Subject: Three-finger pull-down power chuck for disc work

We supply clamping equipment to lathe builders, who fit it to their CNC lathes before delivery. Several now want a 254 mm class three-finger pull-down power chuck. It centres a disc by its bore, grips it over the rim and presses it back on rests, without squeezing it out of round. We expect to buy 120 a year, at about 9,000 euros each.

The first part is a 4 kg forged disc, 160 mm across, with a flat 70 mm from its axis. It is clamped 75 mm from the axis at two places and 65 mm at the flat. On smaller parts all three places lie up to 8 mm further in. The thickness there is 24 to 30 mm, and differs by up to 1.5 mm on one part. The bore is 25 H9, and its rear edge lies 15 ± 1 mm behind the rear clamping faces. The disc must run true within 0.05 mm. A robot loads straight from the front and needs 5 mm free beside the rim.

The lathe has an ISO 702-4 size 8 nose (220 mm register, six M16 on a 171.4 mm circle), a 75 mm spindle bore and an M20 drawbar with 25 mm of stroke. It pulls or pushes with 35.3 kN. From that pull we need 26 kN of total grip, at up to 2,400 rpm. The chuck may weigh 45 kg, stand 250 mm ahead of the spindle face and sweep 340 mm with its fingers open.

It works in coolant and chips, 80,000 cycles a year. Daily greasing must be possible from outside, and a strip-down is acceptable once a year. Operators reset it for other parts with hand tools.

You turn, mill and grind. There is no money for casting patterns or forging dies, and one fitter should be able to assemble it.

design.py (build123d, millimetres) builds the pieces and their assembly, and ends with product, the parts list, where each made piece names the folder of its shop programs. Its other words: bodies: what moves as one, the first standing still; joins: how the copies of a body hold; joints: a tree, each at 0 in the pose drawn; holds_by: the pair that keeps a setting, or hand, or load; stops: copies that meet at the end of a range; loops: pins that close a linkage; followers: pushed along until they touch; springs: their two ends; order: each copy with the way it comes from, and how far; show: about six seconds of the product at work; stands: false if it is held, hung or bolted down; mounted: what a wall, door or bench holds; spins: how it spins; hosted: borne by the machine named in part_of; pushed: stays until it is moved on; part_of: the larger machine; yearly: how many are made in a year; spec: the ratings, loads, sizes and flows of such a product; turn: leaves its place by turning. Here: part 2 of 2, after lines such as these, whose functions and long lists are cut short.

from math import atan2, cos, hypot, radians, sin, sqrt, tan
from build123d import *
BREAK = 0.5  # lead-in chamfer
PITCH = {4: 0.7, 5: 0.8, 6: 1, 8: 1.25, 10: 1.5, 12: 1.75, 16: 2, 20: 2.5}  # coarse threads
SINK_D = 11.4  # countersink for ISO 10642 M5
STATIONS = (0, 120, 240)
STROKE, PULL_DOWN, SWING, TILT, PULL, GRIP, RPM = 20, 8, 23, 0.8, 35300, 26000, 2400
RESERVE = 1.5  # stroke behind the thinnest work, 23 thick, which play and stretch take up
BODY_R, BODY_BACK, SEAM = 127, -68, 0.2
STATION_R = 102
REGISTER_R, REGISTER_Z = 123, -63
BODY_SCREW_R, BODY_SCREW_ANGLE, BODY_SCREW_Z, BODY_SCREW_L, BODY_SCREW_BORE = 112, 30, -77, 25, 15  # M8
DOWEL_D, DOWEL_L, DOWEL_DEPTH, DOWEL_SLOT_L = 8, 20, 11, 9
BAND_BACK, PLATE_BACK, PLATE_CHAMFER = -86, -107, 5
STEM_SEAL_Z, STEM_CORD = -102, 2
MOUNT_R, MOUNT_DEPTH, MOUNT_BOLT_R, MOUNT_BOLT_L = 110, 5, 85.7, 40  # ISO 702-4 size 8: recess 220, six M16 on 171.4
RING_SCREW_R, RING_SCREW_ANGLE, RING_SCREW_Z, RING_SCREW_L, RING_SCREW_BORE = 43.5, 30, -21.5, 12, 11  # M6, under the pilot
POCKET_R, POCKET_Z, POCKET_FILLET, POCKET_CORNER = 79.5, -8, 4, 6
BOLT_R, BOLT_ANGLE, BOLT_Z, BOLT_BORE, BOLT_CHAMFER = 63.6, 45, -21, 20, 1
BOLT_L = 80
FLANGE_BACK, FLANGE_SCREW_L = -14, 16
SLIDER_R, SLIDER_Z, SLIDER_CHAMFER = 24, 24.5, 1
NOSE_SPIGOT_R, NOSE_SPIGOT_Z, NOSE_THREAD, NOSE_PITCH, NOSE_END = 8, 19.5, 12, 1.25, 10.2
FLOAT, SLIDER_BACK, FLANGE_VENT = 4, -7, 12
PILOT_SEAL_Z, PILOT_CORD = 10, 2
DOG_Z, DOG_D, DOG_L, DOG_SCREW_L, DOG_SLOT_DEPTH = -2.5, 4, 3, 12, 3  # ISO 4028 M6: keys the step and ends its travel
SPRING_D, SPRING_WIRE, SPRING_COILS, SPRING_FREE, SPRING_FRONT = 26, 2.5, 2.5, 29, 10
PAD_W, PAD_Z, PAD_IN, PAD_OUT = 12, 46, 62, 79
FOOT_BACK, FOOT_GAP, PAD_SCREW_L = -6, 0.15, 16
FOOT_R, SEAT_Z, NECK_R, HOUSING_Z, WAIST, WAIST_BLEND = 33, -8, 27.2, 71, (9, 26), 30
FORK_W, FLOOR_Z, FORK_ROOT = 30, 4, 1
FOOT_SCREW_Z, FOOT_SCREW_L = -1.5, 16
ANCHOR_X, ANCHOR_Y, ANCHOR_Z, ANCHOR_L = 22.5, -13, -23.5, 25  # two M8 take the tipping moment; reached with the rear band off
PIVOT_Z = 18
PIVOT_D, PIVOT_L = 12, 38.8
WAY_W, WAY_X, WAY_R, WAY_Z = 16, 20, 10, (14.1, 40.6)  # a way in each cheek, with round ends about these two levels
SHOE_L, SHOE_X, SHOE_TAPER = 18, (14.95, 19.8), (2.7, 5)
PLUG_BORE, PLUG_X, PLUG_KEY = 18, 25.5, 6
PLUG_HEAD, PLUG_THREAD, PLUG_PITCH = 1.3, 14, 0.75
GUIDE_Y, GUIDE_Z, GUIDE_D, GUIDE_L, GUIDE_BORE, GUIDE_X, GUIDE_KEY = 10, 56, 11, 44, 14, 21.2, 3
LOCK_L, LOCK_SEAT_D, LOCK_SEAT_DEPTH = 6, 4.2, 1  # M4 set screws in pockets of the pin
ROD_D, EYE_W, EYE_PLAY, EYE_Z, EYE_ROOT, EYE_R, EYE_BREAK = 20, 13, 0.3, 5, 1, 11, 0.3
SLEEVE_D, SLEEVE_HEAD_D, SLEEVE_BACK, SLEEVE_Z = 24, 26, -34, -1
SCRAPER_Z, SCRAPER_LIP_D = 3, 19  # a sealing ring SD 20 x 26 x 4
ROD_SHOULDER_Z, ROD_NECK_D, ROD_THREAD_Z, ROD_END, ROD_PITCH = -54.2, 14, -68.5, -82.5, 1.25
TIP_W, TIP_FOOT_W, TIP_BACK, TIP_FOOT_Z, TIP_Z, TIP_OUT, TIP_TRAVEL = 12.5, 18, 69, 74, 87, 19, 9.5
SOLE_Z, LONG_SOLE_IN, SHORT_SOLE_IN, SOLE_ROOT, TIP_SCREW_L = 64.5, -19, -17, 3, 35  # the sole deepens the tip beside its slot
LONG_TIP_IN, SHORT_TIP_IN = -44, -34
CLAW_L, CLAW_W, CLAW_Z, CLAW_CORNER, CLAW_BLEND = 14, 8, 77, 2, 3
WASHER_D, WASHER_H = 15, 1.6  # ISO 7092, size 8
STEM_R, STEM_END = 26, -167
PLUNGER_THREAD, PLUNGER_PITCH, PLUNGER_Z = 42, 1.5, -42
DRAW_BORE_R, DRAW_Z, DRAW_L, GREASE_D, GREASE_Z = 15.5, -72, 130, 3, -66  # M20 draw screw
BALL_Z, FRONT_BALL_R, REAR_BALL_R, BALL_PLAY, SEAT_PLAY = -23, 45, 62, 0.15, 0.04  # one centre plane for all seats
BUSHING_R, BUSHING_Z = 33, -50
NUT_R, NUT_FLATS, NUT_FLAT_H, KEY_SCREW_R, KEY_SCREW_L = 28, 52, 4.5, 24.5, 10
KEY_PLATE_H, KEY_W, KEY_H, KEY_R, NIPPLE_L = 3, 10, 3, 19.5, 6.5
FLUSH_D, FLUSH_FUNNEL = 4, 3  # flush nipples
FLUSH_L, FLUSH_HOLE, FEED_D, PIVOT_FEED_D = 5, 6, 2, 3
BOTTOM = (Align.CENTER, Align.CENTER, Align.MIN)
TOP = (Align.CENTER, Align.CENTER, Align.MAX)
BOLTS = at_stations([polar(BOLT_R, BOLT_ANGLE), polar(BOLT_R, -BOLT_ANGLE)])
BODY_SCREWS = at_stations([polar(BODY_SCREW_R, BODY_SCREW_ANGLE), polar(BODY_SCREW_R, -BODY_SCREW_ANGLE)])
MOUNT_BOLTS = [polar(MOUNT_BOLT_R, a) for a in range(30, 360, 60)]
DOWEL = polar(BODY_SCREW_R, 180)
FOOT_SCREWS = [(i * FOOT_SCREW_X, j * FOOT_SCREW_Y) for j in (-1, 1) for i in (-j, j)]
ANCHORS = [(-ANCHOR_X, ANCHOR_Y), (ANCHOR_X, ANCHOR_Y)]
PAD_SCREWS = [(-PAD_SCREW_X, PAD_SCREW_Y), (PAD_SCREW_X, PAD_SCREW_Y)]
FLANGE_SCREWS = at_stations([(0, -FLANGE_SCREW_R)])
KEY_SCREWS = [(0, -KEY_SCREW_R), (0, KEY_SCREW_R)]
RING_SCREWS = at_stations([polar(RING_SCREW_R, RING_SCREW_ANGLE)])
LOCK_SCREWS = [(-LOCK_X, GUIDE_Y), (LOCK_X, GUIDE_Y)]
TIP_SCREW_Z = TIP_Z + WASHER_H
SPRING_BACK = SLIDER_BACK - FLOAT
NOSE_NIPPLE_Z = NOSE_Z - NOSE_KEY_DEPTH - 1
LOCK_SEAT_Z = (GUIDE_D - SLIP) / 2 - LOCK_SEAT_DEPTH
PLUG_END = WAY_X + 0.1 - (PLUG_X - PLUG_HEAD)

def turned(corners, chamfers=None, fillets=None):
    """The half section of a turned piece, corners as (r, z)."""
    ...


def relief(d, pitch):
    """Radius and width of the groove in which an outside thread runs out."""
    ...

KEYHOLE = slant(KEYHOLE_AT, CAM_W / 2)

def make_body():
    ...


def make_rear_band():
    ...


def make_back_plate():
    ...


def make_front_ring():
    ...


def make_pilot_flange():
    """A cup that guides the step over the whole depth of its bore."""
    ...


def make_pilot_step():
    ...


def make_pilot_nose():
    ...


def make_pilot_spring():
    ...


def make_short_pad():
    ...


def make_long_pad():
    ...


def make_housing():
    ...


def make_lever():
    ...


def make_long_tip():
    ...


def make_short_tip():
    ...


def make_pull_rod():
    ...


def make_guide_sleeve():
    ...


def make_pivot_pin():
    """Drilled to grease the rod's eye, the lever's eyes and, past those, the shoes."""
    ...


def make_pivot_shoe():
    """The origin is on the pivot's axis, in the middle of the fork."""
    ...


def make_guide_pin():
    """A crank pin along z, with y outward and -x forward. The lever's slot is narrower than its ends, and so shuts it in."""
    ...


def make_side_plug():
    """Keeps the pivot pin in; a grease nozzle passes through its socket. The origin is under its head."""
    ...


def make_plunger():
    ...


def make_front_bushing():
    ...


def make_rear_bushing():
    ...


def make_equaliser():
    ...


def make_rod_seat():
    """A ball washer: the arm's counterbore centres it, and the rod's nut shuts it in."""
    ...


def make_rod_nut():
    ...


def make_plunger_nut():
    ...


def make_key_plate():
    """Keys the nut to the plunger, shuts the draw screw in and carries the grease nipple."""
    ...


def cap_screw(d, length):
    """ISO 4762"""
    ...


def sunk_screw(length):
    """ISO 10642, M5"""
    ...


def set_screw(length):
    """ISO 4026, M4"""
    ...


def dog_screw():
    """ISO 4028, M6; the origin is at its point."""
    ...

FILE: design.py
def plain_ring(bore, outside, height):
    with BuildPart() as ring:
        Cylinder(outside / 2, height, align=BOTTOM)
        Hole(bore / 2)
    return ring.part


def o_ring(bore, cord):
    with BuildPart() as ring:
        Torus((bore + cord) / 2, cord / 2)
    return ring.part


def make_scraper():
    with BuildPart() as scraper:
        revolve(turned([(ROD_D / 2 + 1, SLEEVE_Z), (SLEEVE_HEAD_D / 2, SLEEVE_Z), (SLEEVE_HEAD_D / 2, SCRAPER_Z), (SCRAPER_LIP_D / 2, SCRAPER_Z), (SCRAPER_LIP_D / 2, SCRAPER_Z - 1)]))
    return scraper.part


def make_dowel():
    with BuildPart() as dowel:
        Cylinder(DOWEL_D / 2, DOWEL_L, align=BOTTOM)
        chamfer(dowel.edges().filter_by(GeomType.CIRCLE), 0.8)
    return dowel.part


def make_grease_nipple():
    """DIN 3405 A, M6"""
    with BuildPart() as nipple:
        Cylinder(6 / 2, NIPPLE_L, align=TOP)
        with BuildSketch():
            RegularPolygon(7 / 2, 6, major_radius=False)
        extrude(amount=3)
        with Locations((0, 0, 3)):
            CounterSinkHole(1, 2.5, counter_sink_angle=90)
    return nipple.part


def make_flush_nipple():
    """Drive-in type, with a funnel and a ball valve."""
    with BuildPart() as nipple:
        Cylinder(FLUSH_D / 2, FLUSH_L, align=TOP)
        CounterSinkHole(0.6, FLUSH_FUNNEL / 2, counter_sink_angle=90)
    return nipple.part


# The chuck on its spindle: the face looks toward -y, the first station stands on top.
CHUCK = Location((0, 0, BODY_R), (90, 0, 0))
TURNS = [CHUCK * Rot(0, 0, angle) for angle in STATIONS]
PLACES = [turn * Pos(0, STATION_R, 0) for turn in TURNS]
FORWARD, BACKWARD = [0, -1, 0], [0, 1, 0]


def point(place, x, y, z):
    return [round(v, 3) for v in (place * Pos(x, y, z)).position]


def way(place, x, y, z):
    return [round(v, 6) for v in (place * Pos(x, y, z)).position - place.position]


def copies(name, *numbers):
    return [f"{name}-{n}" for n in numbers]


def every(name, count):
    return copies(name, *range(1, count + 1))


def thread(male, d, pitch, start, end):
    return {"male": male, "d": d, "pitch": pitch, "from": list(start), "to": list(end)}


def put(names, side, travel):
    return {"put": names, "from": side, "travel": travel}


def made(name, material, finish, *threads):
    return {name: {"folder": name.lower().replace(" ", "_"), "material": material, "finish": finish, **({"threads": list(threads)} if threads else {})}}


GREEN, BRIGHT = "#1f8a3c paint", "steel"
C45, CRMO, CASE, BEARING, TOOL = "steel C45", "alloy steel 42CrMo4", "case-hardening steel 16MnCr5", "bearing steel 100Cr6", "tool steel O1"
TIPS, PADS = ["Long tip-1", "Short tip-1", "Short tip-2"], ["Long pad-1", "Short pad-1", "Short pad-2"]
CLAWS = [inner + CLAW_L / 2 for inner in (LONG_TIP_IN, SHORT_TIP_IN, SHORT_TIP_IN)]
FINGERS = list(enumerate(PLACES, 1))
SHOES = [(k, n, place, side * sum(SHOE_X) / 2) for n, place in FINGERS for k, side in ((2 * n - 1, 1), (2 * n, -1))]


def station_steps(n, place):
    """From the housing to the pins of one station."""
    left, right, lever = way(place, -1, 0, 0), way(place, 1, 0, 0), f"Finger lever-{n}"
    return [
        put([f"Finger housing-{n}"], FORWARD, 20),
        put(copies("Housing screw", *range(4 * n - 3, 4 * n + 1)), FORWARD, 100),
        put(copies("Anchor screw", 2 * n - 1, 2 * n), BACKWARD, 75),
        *[{"put": [f"Pivot shoe-{k}"], "path": [way(place, side * FORK_W / 3, 0, 0), way(place, 0, 0, HOUSING_Z)]} for k, side in ((2 * n - 1, -1), (2 * n, 1))],
        put([f"Pull rod-{n}"], FORWARD, 160),
        put([f"Scraper-{n}"], FORWARD, 80),
        put([lever], FORWARD, 80),
        {"group": f"guide pin {n}", "steps": [{"put": [f"Guide pin-{n}"]}, put([f"Flush nipple-{n}"], right, 10)]},
        {**put([f"@guide pin {n}"], right, 55), "aside": {lever: way(place, 0, GUIDE_Y - KEYHOLE[0], GUIDE_Z - KEYHOLE[1])}},
        {"group": f"pivot pin {n}", "steps": [{"put": [f"Pivot pin-{n}"]}, put([f"Flush nipple-{n + 3}"], right, 10)]},
        put([f"@pivot pin {n}"], right, 55),
        put([f"Side plug-{2 * n - 1}"], left, 25),
        put([f"Side plug-{2 * n}"], right, 25),
        put(copies("Lock screw", 2 * n - 1, 2 * n), FORWARD, 25),
    ]


product = {
    "name": "Three-finger pull-down power chuck, 254 mm",
    "yearly": 120,
    "part_of": "CNC lathe with a rotary hydraulic cylinder and drawbar",
    "stands": False,
    "mounted": ["Back plate-1", *every("Mounting bolt", 6)],
    # Thread lock goes on the rod nuts, plugs and all screws up to M6, but not on the nose, which is a change part; it is not listed
    # All cap screws are of class 12.9. The pilot's seat and the pads get their last grinding on the assembled chuck, true to its hub
    "pieces": {
        **made("Body", CRMO, GREEN),
        **made("Rear band", C45, GREEN),
        **made("Back plate", C45, BRIGHT),
        **made("Front ring", C45, GREEN),
        **made("Pilot flange", CASE, BRIGHT),
        **made("Pilot step", CRMO, BRIGHT, thread(False, NOSE_THREAD, NOSE_PITCH, (0, 0, NOSE_SPIGOT_Z - 0.5), (0, 0, SPRING_FRONT))),
        **made("Pilot nose", CASE, BRIGHT, thread(True, NOSE_THREAD, NOSE_PITCH, (0, 0, NOSE_END), (0, 0, NOSE_SPIGOT_Z - 2))),
        **made("Pilot spring", "spring steel", BRIGHT),
        **made("Long pad", TOOL, BRIGHT),
        **made("Short pad", TOOL, BRIGHT),
        **made("Finger housing", CRMO, BRIGHT, *[thread(False, PLUG_THREAD, PLUG_PITCH, (s * (PLUG_X - PLUG_HEAD), 0, PIVOT_Z), (s * WAY_X, 0, PIVOT_Z)) for s in (-1, 1)]),
        **made("Finger lever", CASE, BRIGHT),
        **made("Long tip", CRMO, BRIGHT),
        **made("Short tip", CRMO, BRIGHT),
        **made("Pull rod", CRMO, BRIGHT, thread(True, 12, ROD_PITCH, (0, 0, ROD_END), (0, 0, ROD_THREAD_Z - 2))),
        **made("Guide sleeve", "phosphor bronze", "bronze"),
        **made("Pivot pin", CASE, BRIGHT),
        **made("Pivot shoe", CASE, BRIGHT),
        **made("Guide pin", CRMO, BRIGHT),
        **made("Side plug", C45, BRIGHT, thread(True, PLUG_THREAD, PLUG_PITCH, (0, 0, PLUG_END), (0, 0, -relief(PLUG_THREAD, PLUG_PITCH)[1]))),
        **made("Plunger", CRMO, BRIGHT, thread(True, PLUNGER_THREAD, PLUNGER_PITCH, (0, 0, PLUNGER_Z), (0, 0, BUSHING_Z + 0.5))),
        **made("Front bushing", BEARING, BRIGHT),
        **made("Rear bushing", BEARING, BRIGHT),
        **made("Equaliser", CRMO, BRIGHT),
        **made("Rod seat", BEARING, BRIGHT),
        **made("Rod nut", CRMO, BRIGHT, thread(False, 12, ROD_PITCH, (0, 0, ROD_THREAD_Z), (0, 0, ROD_END))),
        **made("Plunger nut", CRMO, BRIGHT, thread(False, PLUNGER_THREAD, PLUNGER_PITCH, (0, 0, BUSHING_Z), (0, 0, PLUNGER_Z))),
        **made("Key plate", C45, BRIGHT),
        "Chuck bolt": {"bought": f"ISO4762 M12x{BOLT_L}", "finish": BRIGHT},
        "Mounting bolt": {"bought": f"ISO4762 M16x{MOUNT_BOLT_L}", "finish": BRIGHT, "hosted": True},
        "Draw screw": {"bought": f"ISO4762 M20x{DRAW_L}", "finish": BRIGHT, "hosted": True},
        "Body screw": {"bought": f"ISO4762 M8x{BODY_SCREW_L}", "finish": BRIGHT},
        "Housing screw": {"bought": f"ISO4762 M5x{FOOT_SCREW_L}", "finish": BRIGHT},
        "Anchor screw": {"bought": f"ISO4762 M8x{ANCHOR_L}", "finish": BRIGHT},
        "Pilot screw": {"bought": f"ISO4762 M6x{FLANGE_SCREW_L}", "finish": BRIGHT},
        "Ring screw": {"bought": f"ISO4762 M6x{RING_SCREW_L}", "finish": BRIGHT},
        "Dog screw": {"bought": f"dog point set screw ISO 4028 M6 x {DOG_SCREW_L}, with thread lock patch DIN 267-28", "material": CRMO, "finish": "blackened steel", "grams": 1.9,
                      "threads": [thread(True, 6, PITCH[6], (0, 0, DOG_L), (0, 0, DOG_SCREW_L))]},
        "Tip screw": {"bought": f"ISO4762 M8x{TIP_SCREW_L}", "finish": BRIGHT},
        "Key screw": {"bought": f"ISO4762 M4x{KEY_SCREW_L}", "finish": BRIGHT},
        "Pad screw": {"bought": f"ISO10642 M5x{PAD_SCREW_L}", "finish": BRIGHT},
        "Lock screw": {"bought": f"ISO4026 M4x{LOCK_L}"},
        "Dowel": {"bought": f"ISO2338 {DOWEL_D}x{DOWEL_L}"},
        "Stem seal": {"bought": f"ORING {2 * STEM_R}x{STEM_CORD}", "material": "rubber NBR"},
        "Pilot seal": {"bought": f"ORING {2 * SLIDER_R}x{PILOT_CORD}", "material": "rubber NBR"},
        "Tip washer": {"bought": "hardened washer ISO 7092 size 8", "material": C45, "finish": "zinc steel", "grams": 1.5},
        "Scraper": {"bought": "polyurethane sealing ring SD 20 x 26 x 4", "material": "TPU", "finish": "black rubber", "grams": 0.8},
        "Grease nipple": {"bought": "grease nipple DIN 3405 A M6", "material": C45, "finish": "zinc steel", "grams": 2, "threads": [thread(True, 6, 1, (0, 0, 0), (0, 0, -NIPPLE_L))]},
        "Flush nipple": {"bought": f"knurled drive-in grease nipple, funnel type, {FLUSH_D} x {FLUSH_L}", "material": C45, "finish": "zinc steel", "grams": 0.4},
    },
    "bodies": {
        "chuck": ["Body-1"],
        "plunger": ["Plunger-1", "Front bushing-1", "Rear bushing-1", "Plunger nut-1", "Key plate-1", *every("Key screw", 2), "Grease nipple-1", "Draw screw-1"],
        "equaliser": ["Equaliser-1", *every("Rod seat", 3)],
        **{f"rod {n}": [f"Pull rod-{n}", f"Rod nut-{n}", f"Pivot pin-{n}", f"Flush nipple-{n + 3}"] for n, _ in FINGERS},  # the pin turns freely in both eyes
        **{f"shoe {k}": [f"Pivot shoe-{k}"] for k, *_ in SHOES},
        **{f"finger {n}": [f"Finger lever-{n}", f"Tip screw-{n}", f"Tip washer-{n}"] for n, _ in FINGERS},
        **{f"tip {n}": [TIPS[n - 1]] for n, _ in FINGERS},
        "pilot": ["Pilot step-1", "Pilot nose-1", "Flush nipple-7"],
    },
    "joins": [
        *[[f"Guide sleeve-{n}", "Body-1", "press"] for n, _ in FINGERS],
        *[[f"Scraper-{n}", f"Finger housing-{n}", "press"] for n, _ in FINGERS],
        *[[nipple, host, "press"] for nipple, host in zip(every("Flush nipple", 7), [*every("Guide pin", 3), *every("Pivot pin", 3), "Pilot nose-1"])],
    ],
    "joints": [
        {"name": "plunger", "type": "slide", "on": "chuck", "moves": "plunger", "at": point(CHUCK, 0, 0, STEM_SEAL_Z), "axis": FORWARD, "range": [-RESERVE, STROKE], "holds_by": "load"},
        {"name": "equaliser", "type": "ball", "on": "plunger", "moves": "equaliser", "at": point(CHUCK, 0, 0, BALL_Z), "axis": FORWARD,
         "range": {"tilt": [-TILT, TILT], "lean": [-TILT, TILT], "turn": [0, 0]}, "holds_by": "load"},
        *[{"name": f"pull-down {n}", "type": "slide", "on": "chuck", "moves": f"rod {n}", "at": point(place, 0, 0, SEAT_Z), "axis": FORWARD} for n, place in FINGERS],
        *[{"name": f"way {k}", "type": "slide", "on": "chuck", "moves": f"shoe {k}", "at": point(place, x, 0, PIVOT_Z), "axis": FORWARD} for k, _, place, x in SHOES],
        *[{"name": f"swing {n}", "type": "hinge", "on": f"rod {n}", "moves": f"finger {n}", "at": point(place, 0, 0, PIVOT_Z), "axis": way(place, -1, 0, 0),
           "range": [0, SWING]} for n, place in FINGERS],
        *[{"name": f"tip setting {n}", "type": "slide", "on": f"finger {n}", "moves": f"tip {n}", "at": point(place, 0, 0, TIP_BACK), "axis": way(place, 0, 1, 0),
           "range": [-TIP_TRAVEL, TIP_TRAVEL], "holds_by": [f"Tip washer-{n}", TIPS[n - 1]]} for n, place in FINGERS],
        {"name": "pilot float", "type": "slide", "on": "chuck", "moves": "pilot", "at": point(CHUCK, 0, 0, PILOT_SEAL_Z), "axis": BACKWARD, "range": [0, FLOAT]},
    ],
    "stops": [
        {"joint": "plunger", "at": -RESERVE, "between": ["Plunger-1", "Rear band-1"]},
        {"joint": "plunger", "at": STROKE, "between": ["Equaliser-1", "Body-1"]},
        {"joint": "pilot float", "at": 0, "between": ["Pilot step-1", "Dog screw-1"]},
        {"joint": "pilot float", "at": FLOAT, "between": ["Pilot step-1", "Pilot flange-1"]},
        *[{"joint": f"tip setting {n}", "at": end, "between": [TIPS[n - 1], f"Tip screw-{n}"]} for n, _ in FINGERS for end in (-TIP_TRAVEL, TIP_TRAVEL)],
    ],
    # Each arm pulls its rod by the ball seat and pushes it by the shoulder, with 0.3 of lost motion between the two
    "loops": [
        *[{"type": "ball", "between": ["equaliser", f"rod {n}"], "at": point(place, 0, 0, BALL_Z), "axis": FORWARD} for n, place in FINGERS],
        *[{"between": [f"rod {n}", f"shoe {k}"], "at": point(place, x, 0, PIVOT_Z), "axis": way(place, 1, 0, 0)} for k, n, place, x in SHOES],
    ],
    # With the slot's play and the rod's lost motion, an open finger is out by 20.6 to 22.9 degrees
    "followers": [{"joint": f"swing {n}", "between": [f"Finger lever-{n}", f"Guide pin-{n}"], "pushed": True} for n, _ in FINGERS],
    "springs": [{"copy": "Pilot spring-1", "from": ["chuck", point(CHUCK, 0, 0, SPRING_BACK)], "to": ["pilot", point(CHUCK, 0, 0, SPRING_FRONT)]}],
    "order": [
        {"put": ["Body-1"]},
        put(every("Guide sleeve", 3), FORWARD, 40),
        put(["Front ring-1"], FORWARD, 40),
        put(every("Ring screw", 3), FORWARD, 40),
        *[step for n, place in FINGERS for step in station_steps(n, place)],
        {"group": "plunger", "steps": [
            {"put": ["Plunger-1"]},
            put(["Rear bushing-1"], FORWARD, 50),
            put(["Equaliser-1"], FORWARD, 50),
            put(["Front bushing-1"], FORWARD, 30),
            put(["Plunger nut-1"], FORWARD, 20),
            put(["Draw screw-1"], FORWARD, 170),  # loose until it is screwed into the drawbar, with pilot and key plate off
            put(["Key plate-1"], FORWARD, 15),
            put([*every("Key screw", 2), "Grease nipple-1"], FORWARD, 20),
        ]},
        put(["@plunger"], BACKWARD, 60),
        put(every("Rod seat", 3), BACKWARD, 25),
        put(every("Rod nut", 3), BACKWARD, 25),
        put(["Dowel-1"], BACKWARD, 25),
        {"group": "rear band", "steps": [{"put": ["Rear band-1"]}, put(["Stem seal-1"], BACKWARD, 20)]},
        put(["@rear band"], BACKWARD, 150),
        put(every("Body screw", 6), BACKWARD, 45),
        {"group": "back plate", "steps": [{"put": ["Back plate-1"]}, put(every("Mounting bolt", 6), FORWARD, 50)]},
        put(["@back plate"], BACKWARD, 150),  # at the lathe the plate is bolted to the spindle first, and the chuck goes onto it
        put(every("Chuck bolt", 6), FORWARD, 120),
        put(PADS, FORWARD, 100),
        put(every("Pad screw", 6), FORWARD, 100),
        {"group": "pilot step", "steps": [{"put": ["Pilot step-1"]}, put(["Pilot nose-1"], FORWARD, 20), put(["Flush nipple-7"], FORWARD, 15)]},
        {"group": "pilot", "steps": [
            {"put": ["Pilot flange-1"]},
            put(["Pilot seal-1"], FORWARD, 15),
            put(["Pilot spring-1"], FORWARD, 35),
            put(["@pilot step"], FORWARD, 30),
            put(["Dog screw-1"], way(CHUCK, 1, 0, 0), 30),
        ]},
        put(["@pilot"], FORWARD, 110),
        put(every("Pilot screw", 3), FORWARD, 110),
        *[put([TIPS[n - 1]], way(place, 0, 1, 0), 80) for n, place in FINGERS],
        put(every("Tip washer", 3), FORWARD, 15),
        put(every("Tip screw", 3), FORWARD, 40),
    ],
    "spins": {"axis": FORWARD, "at": point(CHUCK, 0, 0, 0)},  # on the lathe's spindle
    "show": [
        {"move": {"plunger": STROKE}, "seconds": 1.2},
        {"move": {f"tip setting {n}": -TIP_TRAVEL / 2 for n, _ in FINGERS}, "seconds": 0.6},
        {"move": {"pilot float": FLOAT}, "seconds": 0.4},
        {"move": {"plunger": 3}, "seconds": 1.2},
        {"move": {"equaliser.tilt": TILT}, "seconds": 0.4},
        {"move": {"spin": 720}, "seconds": 2.2},
    ],
    "spec": {
        "grams": 40000,
        "size": [2 * BODY_R, None, 2 * BODY_R],
        "rpm": RPM,
        "mates": [["Back plate-1", f"PCD {2 * MOUNT_BOLT_R}"], ["Draw screw-1", "M20"]],
        "work": [{"drive": "plunger", "by": "fluid", "out": "pull-down 1", "travel": STROKE + RESERVE, "newtons": GRIP, "rated": PULL}],
        "loads": [
            {"joint": "plunger", "newtons": PULL},
            *[{"on": TIPS[n - 1], "newtons": round(GRIP / 3), "way": FORWARD, "at": point(place, 0, CLAWS[n - 1], TIP_BACK)} for n, place in FINGERS],
            *[{"on": PADS[n - 1], "newtons": round(GRIP / 3), "way": BACKWARD, "at": point(place, 0, CLAWS[n - 1], PAD_Z)} for n, place in FINGERS],
        ],
    },
}

if __name__ == "__main__":
    housing, lever, rod, sleeve, scraper = make_housing(), make_lever(), make_pull_rod(), make_guide_sleeve(), make_scraper()
    pivot_pin, guide_pin, plug, rod_seat, rod_nut = make_pivot_pin(), make_guide_pin(), make_side_plug(), make_rod_seat(), make_rod_nut()
    short_pad, short_tip, washer = make_short_pad(), make_short_tip(), plain_ring(8.4, WASHER_D, WASHER_H)
    bolt, mounting_bolt, body_screw, anchor = cap_screw(12, BOLT_L), cap_screw(16, MOUNT_BOLT_L), cap_screw(8, BODY_SCREW_L), cap_screw(8, ANCHOR_L)
    foot_screw, pilot_screw, tip_screw, key_screw = cap_screw(5, FOOT_SCREW_L), cap_screw(6, FLANGE_SCREW_L), cap_screw(8, TIP_SCREW_L), cap_screw(4, KEY_SCREW_L)
    pad_screw, ring_screw, lock_screw, shoe, nipple = sunk_screw(PAD_SCREW_L), cap_screw(6, RING_SCREW_L), set_screw(LOCK_L), make_pivot_shoe(), make_flush_nipple()
    pin_ends = [place * Location(end, (0, 90, 0)) for end in ((GUIDE_L / 2, GUIDE_Y, GUIDE_Z), (PIVOT_L / 2, 0, PIVOT_Z)) for place in PLACES]
    sunk = SINK_D / 2 - 5.6
    assembly = Compound(children=[
        CHUCK * make_body(),  # Body-1
        CHUCK * make_rear_band(),  # Rear band-1
        CHUCK * make_back_plate(),  # Back plate-1
        CHUCK * make_front_ring(),  # Front ring-1
        *[CHUCK * Pos(x, y, RING_SCREW_Z) * ring_screw for x, y in RING_SCREWS],  # Ring screw
        CHUCK * make_pilot_flange(),  # Pilot flange-1
        CHUCK * make_pilot_step(),  # Pilot step-1
        CHUCK * make_pilot_nose(),  # Pilot nose-1
        CHUCK * Location((SLIDER_R - DOG_SLOT_DEPTH + BREAK, 0, DOG_Z), (0, 90, 0)) * dog_screw(),  # Dog screw-1
        CHUCK * Pos(0, 0, SPRING_BACK) * make_pilot_spring(),  # Pilot spring-1
        CHUCK * Pos(0, 0, PILOT_SEAL_Z) * o_ring(2 * SLIDER_R, PILOT_CORD),  # Pilot seal-1
        *[CHUCK * Pos(x, y, POCKET_Z) * pilot_screw for x, y in FLANGE_SCREWS],  # Pilot screw
        TURNS[0] * make_long_pad(),  # Long pad-1
        *[turn * short_pad for turn in TURNS[1:]],  # Short pad
        *[turn * Pos(x, y, -sunk) * pad_screw for turn in TURNS for x, y in PAD_SCREWS],  # Pad screw
        *[place * housing for place in PLACES],  # Finger housing
        *[place * Pos(x, y, FOOT_SCREW_Z) * foot_screw for place in PLACES for x, y in FOOT_SCREWS],  # Housing screw
        *[place * Location((x, y, ANCHOR_Z), (180, 0, 0)) * anchor for place in PLACES for x, y in ANCHORS],  # Anchor screw
        *[place * sleeve for place in PLACES],  # Guide sleeve
        *[place * scraper for place in PLACES],  # Scraper
        *[place * rod for place in PLACES],  # Pull rod
        *[place * lever for place in PLACES],  # Finger lever
        *[place * Location((0, 0, PIVOT_Z), (0, 90, 0)) * pivot_pin for place in PLACES],  # Pivot pin
        *[place * Location((0, 0, PIVOT_Z), (0, 0, a)) * shoe for place in PLACES for a in (0, 180)],  # Pivot shoe
        *[place * Location((s * (PLUG_X - PLUG_HEAD), 0, PIVOT_Z), (0, s * 90, 0)) * plug for place in PLACES for s in (-1, 1)],  # Side plug
        *[place * Location((0, GUIDE_Y, GUIDE_Z), (0, 90, 0)) * guide_pin for place in PLACES],  # Guide pin
        *[at * nipple for at in (*pin_ends, CHUCK * Pos(0, 0, NOSE_NIPPLE_Z - 1))],  # Flush nipple
        *[place * Pos(x, y, GUIDE_Z + LOCK_SEAT_Z + LOCK_L) * lock_screw for place in PLACES for x, y in LOCK_SCREWS],  # Lock screw
        PLACES[0] * make_long_tip(),  # Long tip-1
        *[place * short_tip for place in PLACES[1:]],  # Short tip
        *[place * Pos(0, 0, TIP_Z) * washer for place in PLACES],  # Tip washer
        *[place * Pos(0, 0, TIP_SCREW_Z) * tip_screw for place in PLACES],  # Tip screw
        CHUCK * make_plunger(),  # Plunger-1
        CHUCK * make_front_bushing(),  # Front bushing-1
        CHUCK * make_rear_bushing(),  # Rear bushing-1
        CHUCK * make_equaliser(),  # Equaliser-1
        *[place * rod_seat for place in PLACES],  # Rod seat
        *[place * rod_nut for place in PLACES],  # Rod nut
        CHUCK * make_plunger_nut(),  # Plunger nut-1
        CHUCK * make_key_plate(),  # Key plate-1
        *[CHUCK * Pos(x, y, PLUNGER_Z + KEY_PLATE_H) * key_screw for x, y in KEY_SCREWS],  # Key screw
        CHUCK * Pos(0, 0, PLUNGER_Z + KEY_PLATE_H) * make_grease_nipple(),  # Grease nipple-1
        CHUCK * Pos(0, 0, DRAW_Z) * cap_screw(20, DRAW_L),  # Draw screw-1
        CHUCK * Pos(0, 0, STEM_SEAL_Z) * o_ring(2 * STEM_R, STEM_CORD),  # Stem seal-1
        CHUCK * Pos(*DOWEL, REGISTER_Z - DOWEL_L / 2) * make_dowel(),  # Dowel-1
        *[CHUCK * Location((x, y, BODY_SCREW_Z), (180, 0, 0)) * body_screw for x, y in BODY_SCREWS],  # Body screw
        *[CHUCK * Pos(x, y, BOLT_Z) * bolt for x, y in BOLTS],  # Chuck bolt
        *[CHUCK * Pos(x, y, BAND_BACK) * mounting_bolt for x, y in MOUNT_BOLTS],  # Mounting bolt
    ])
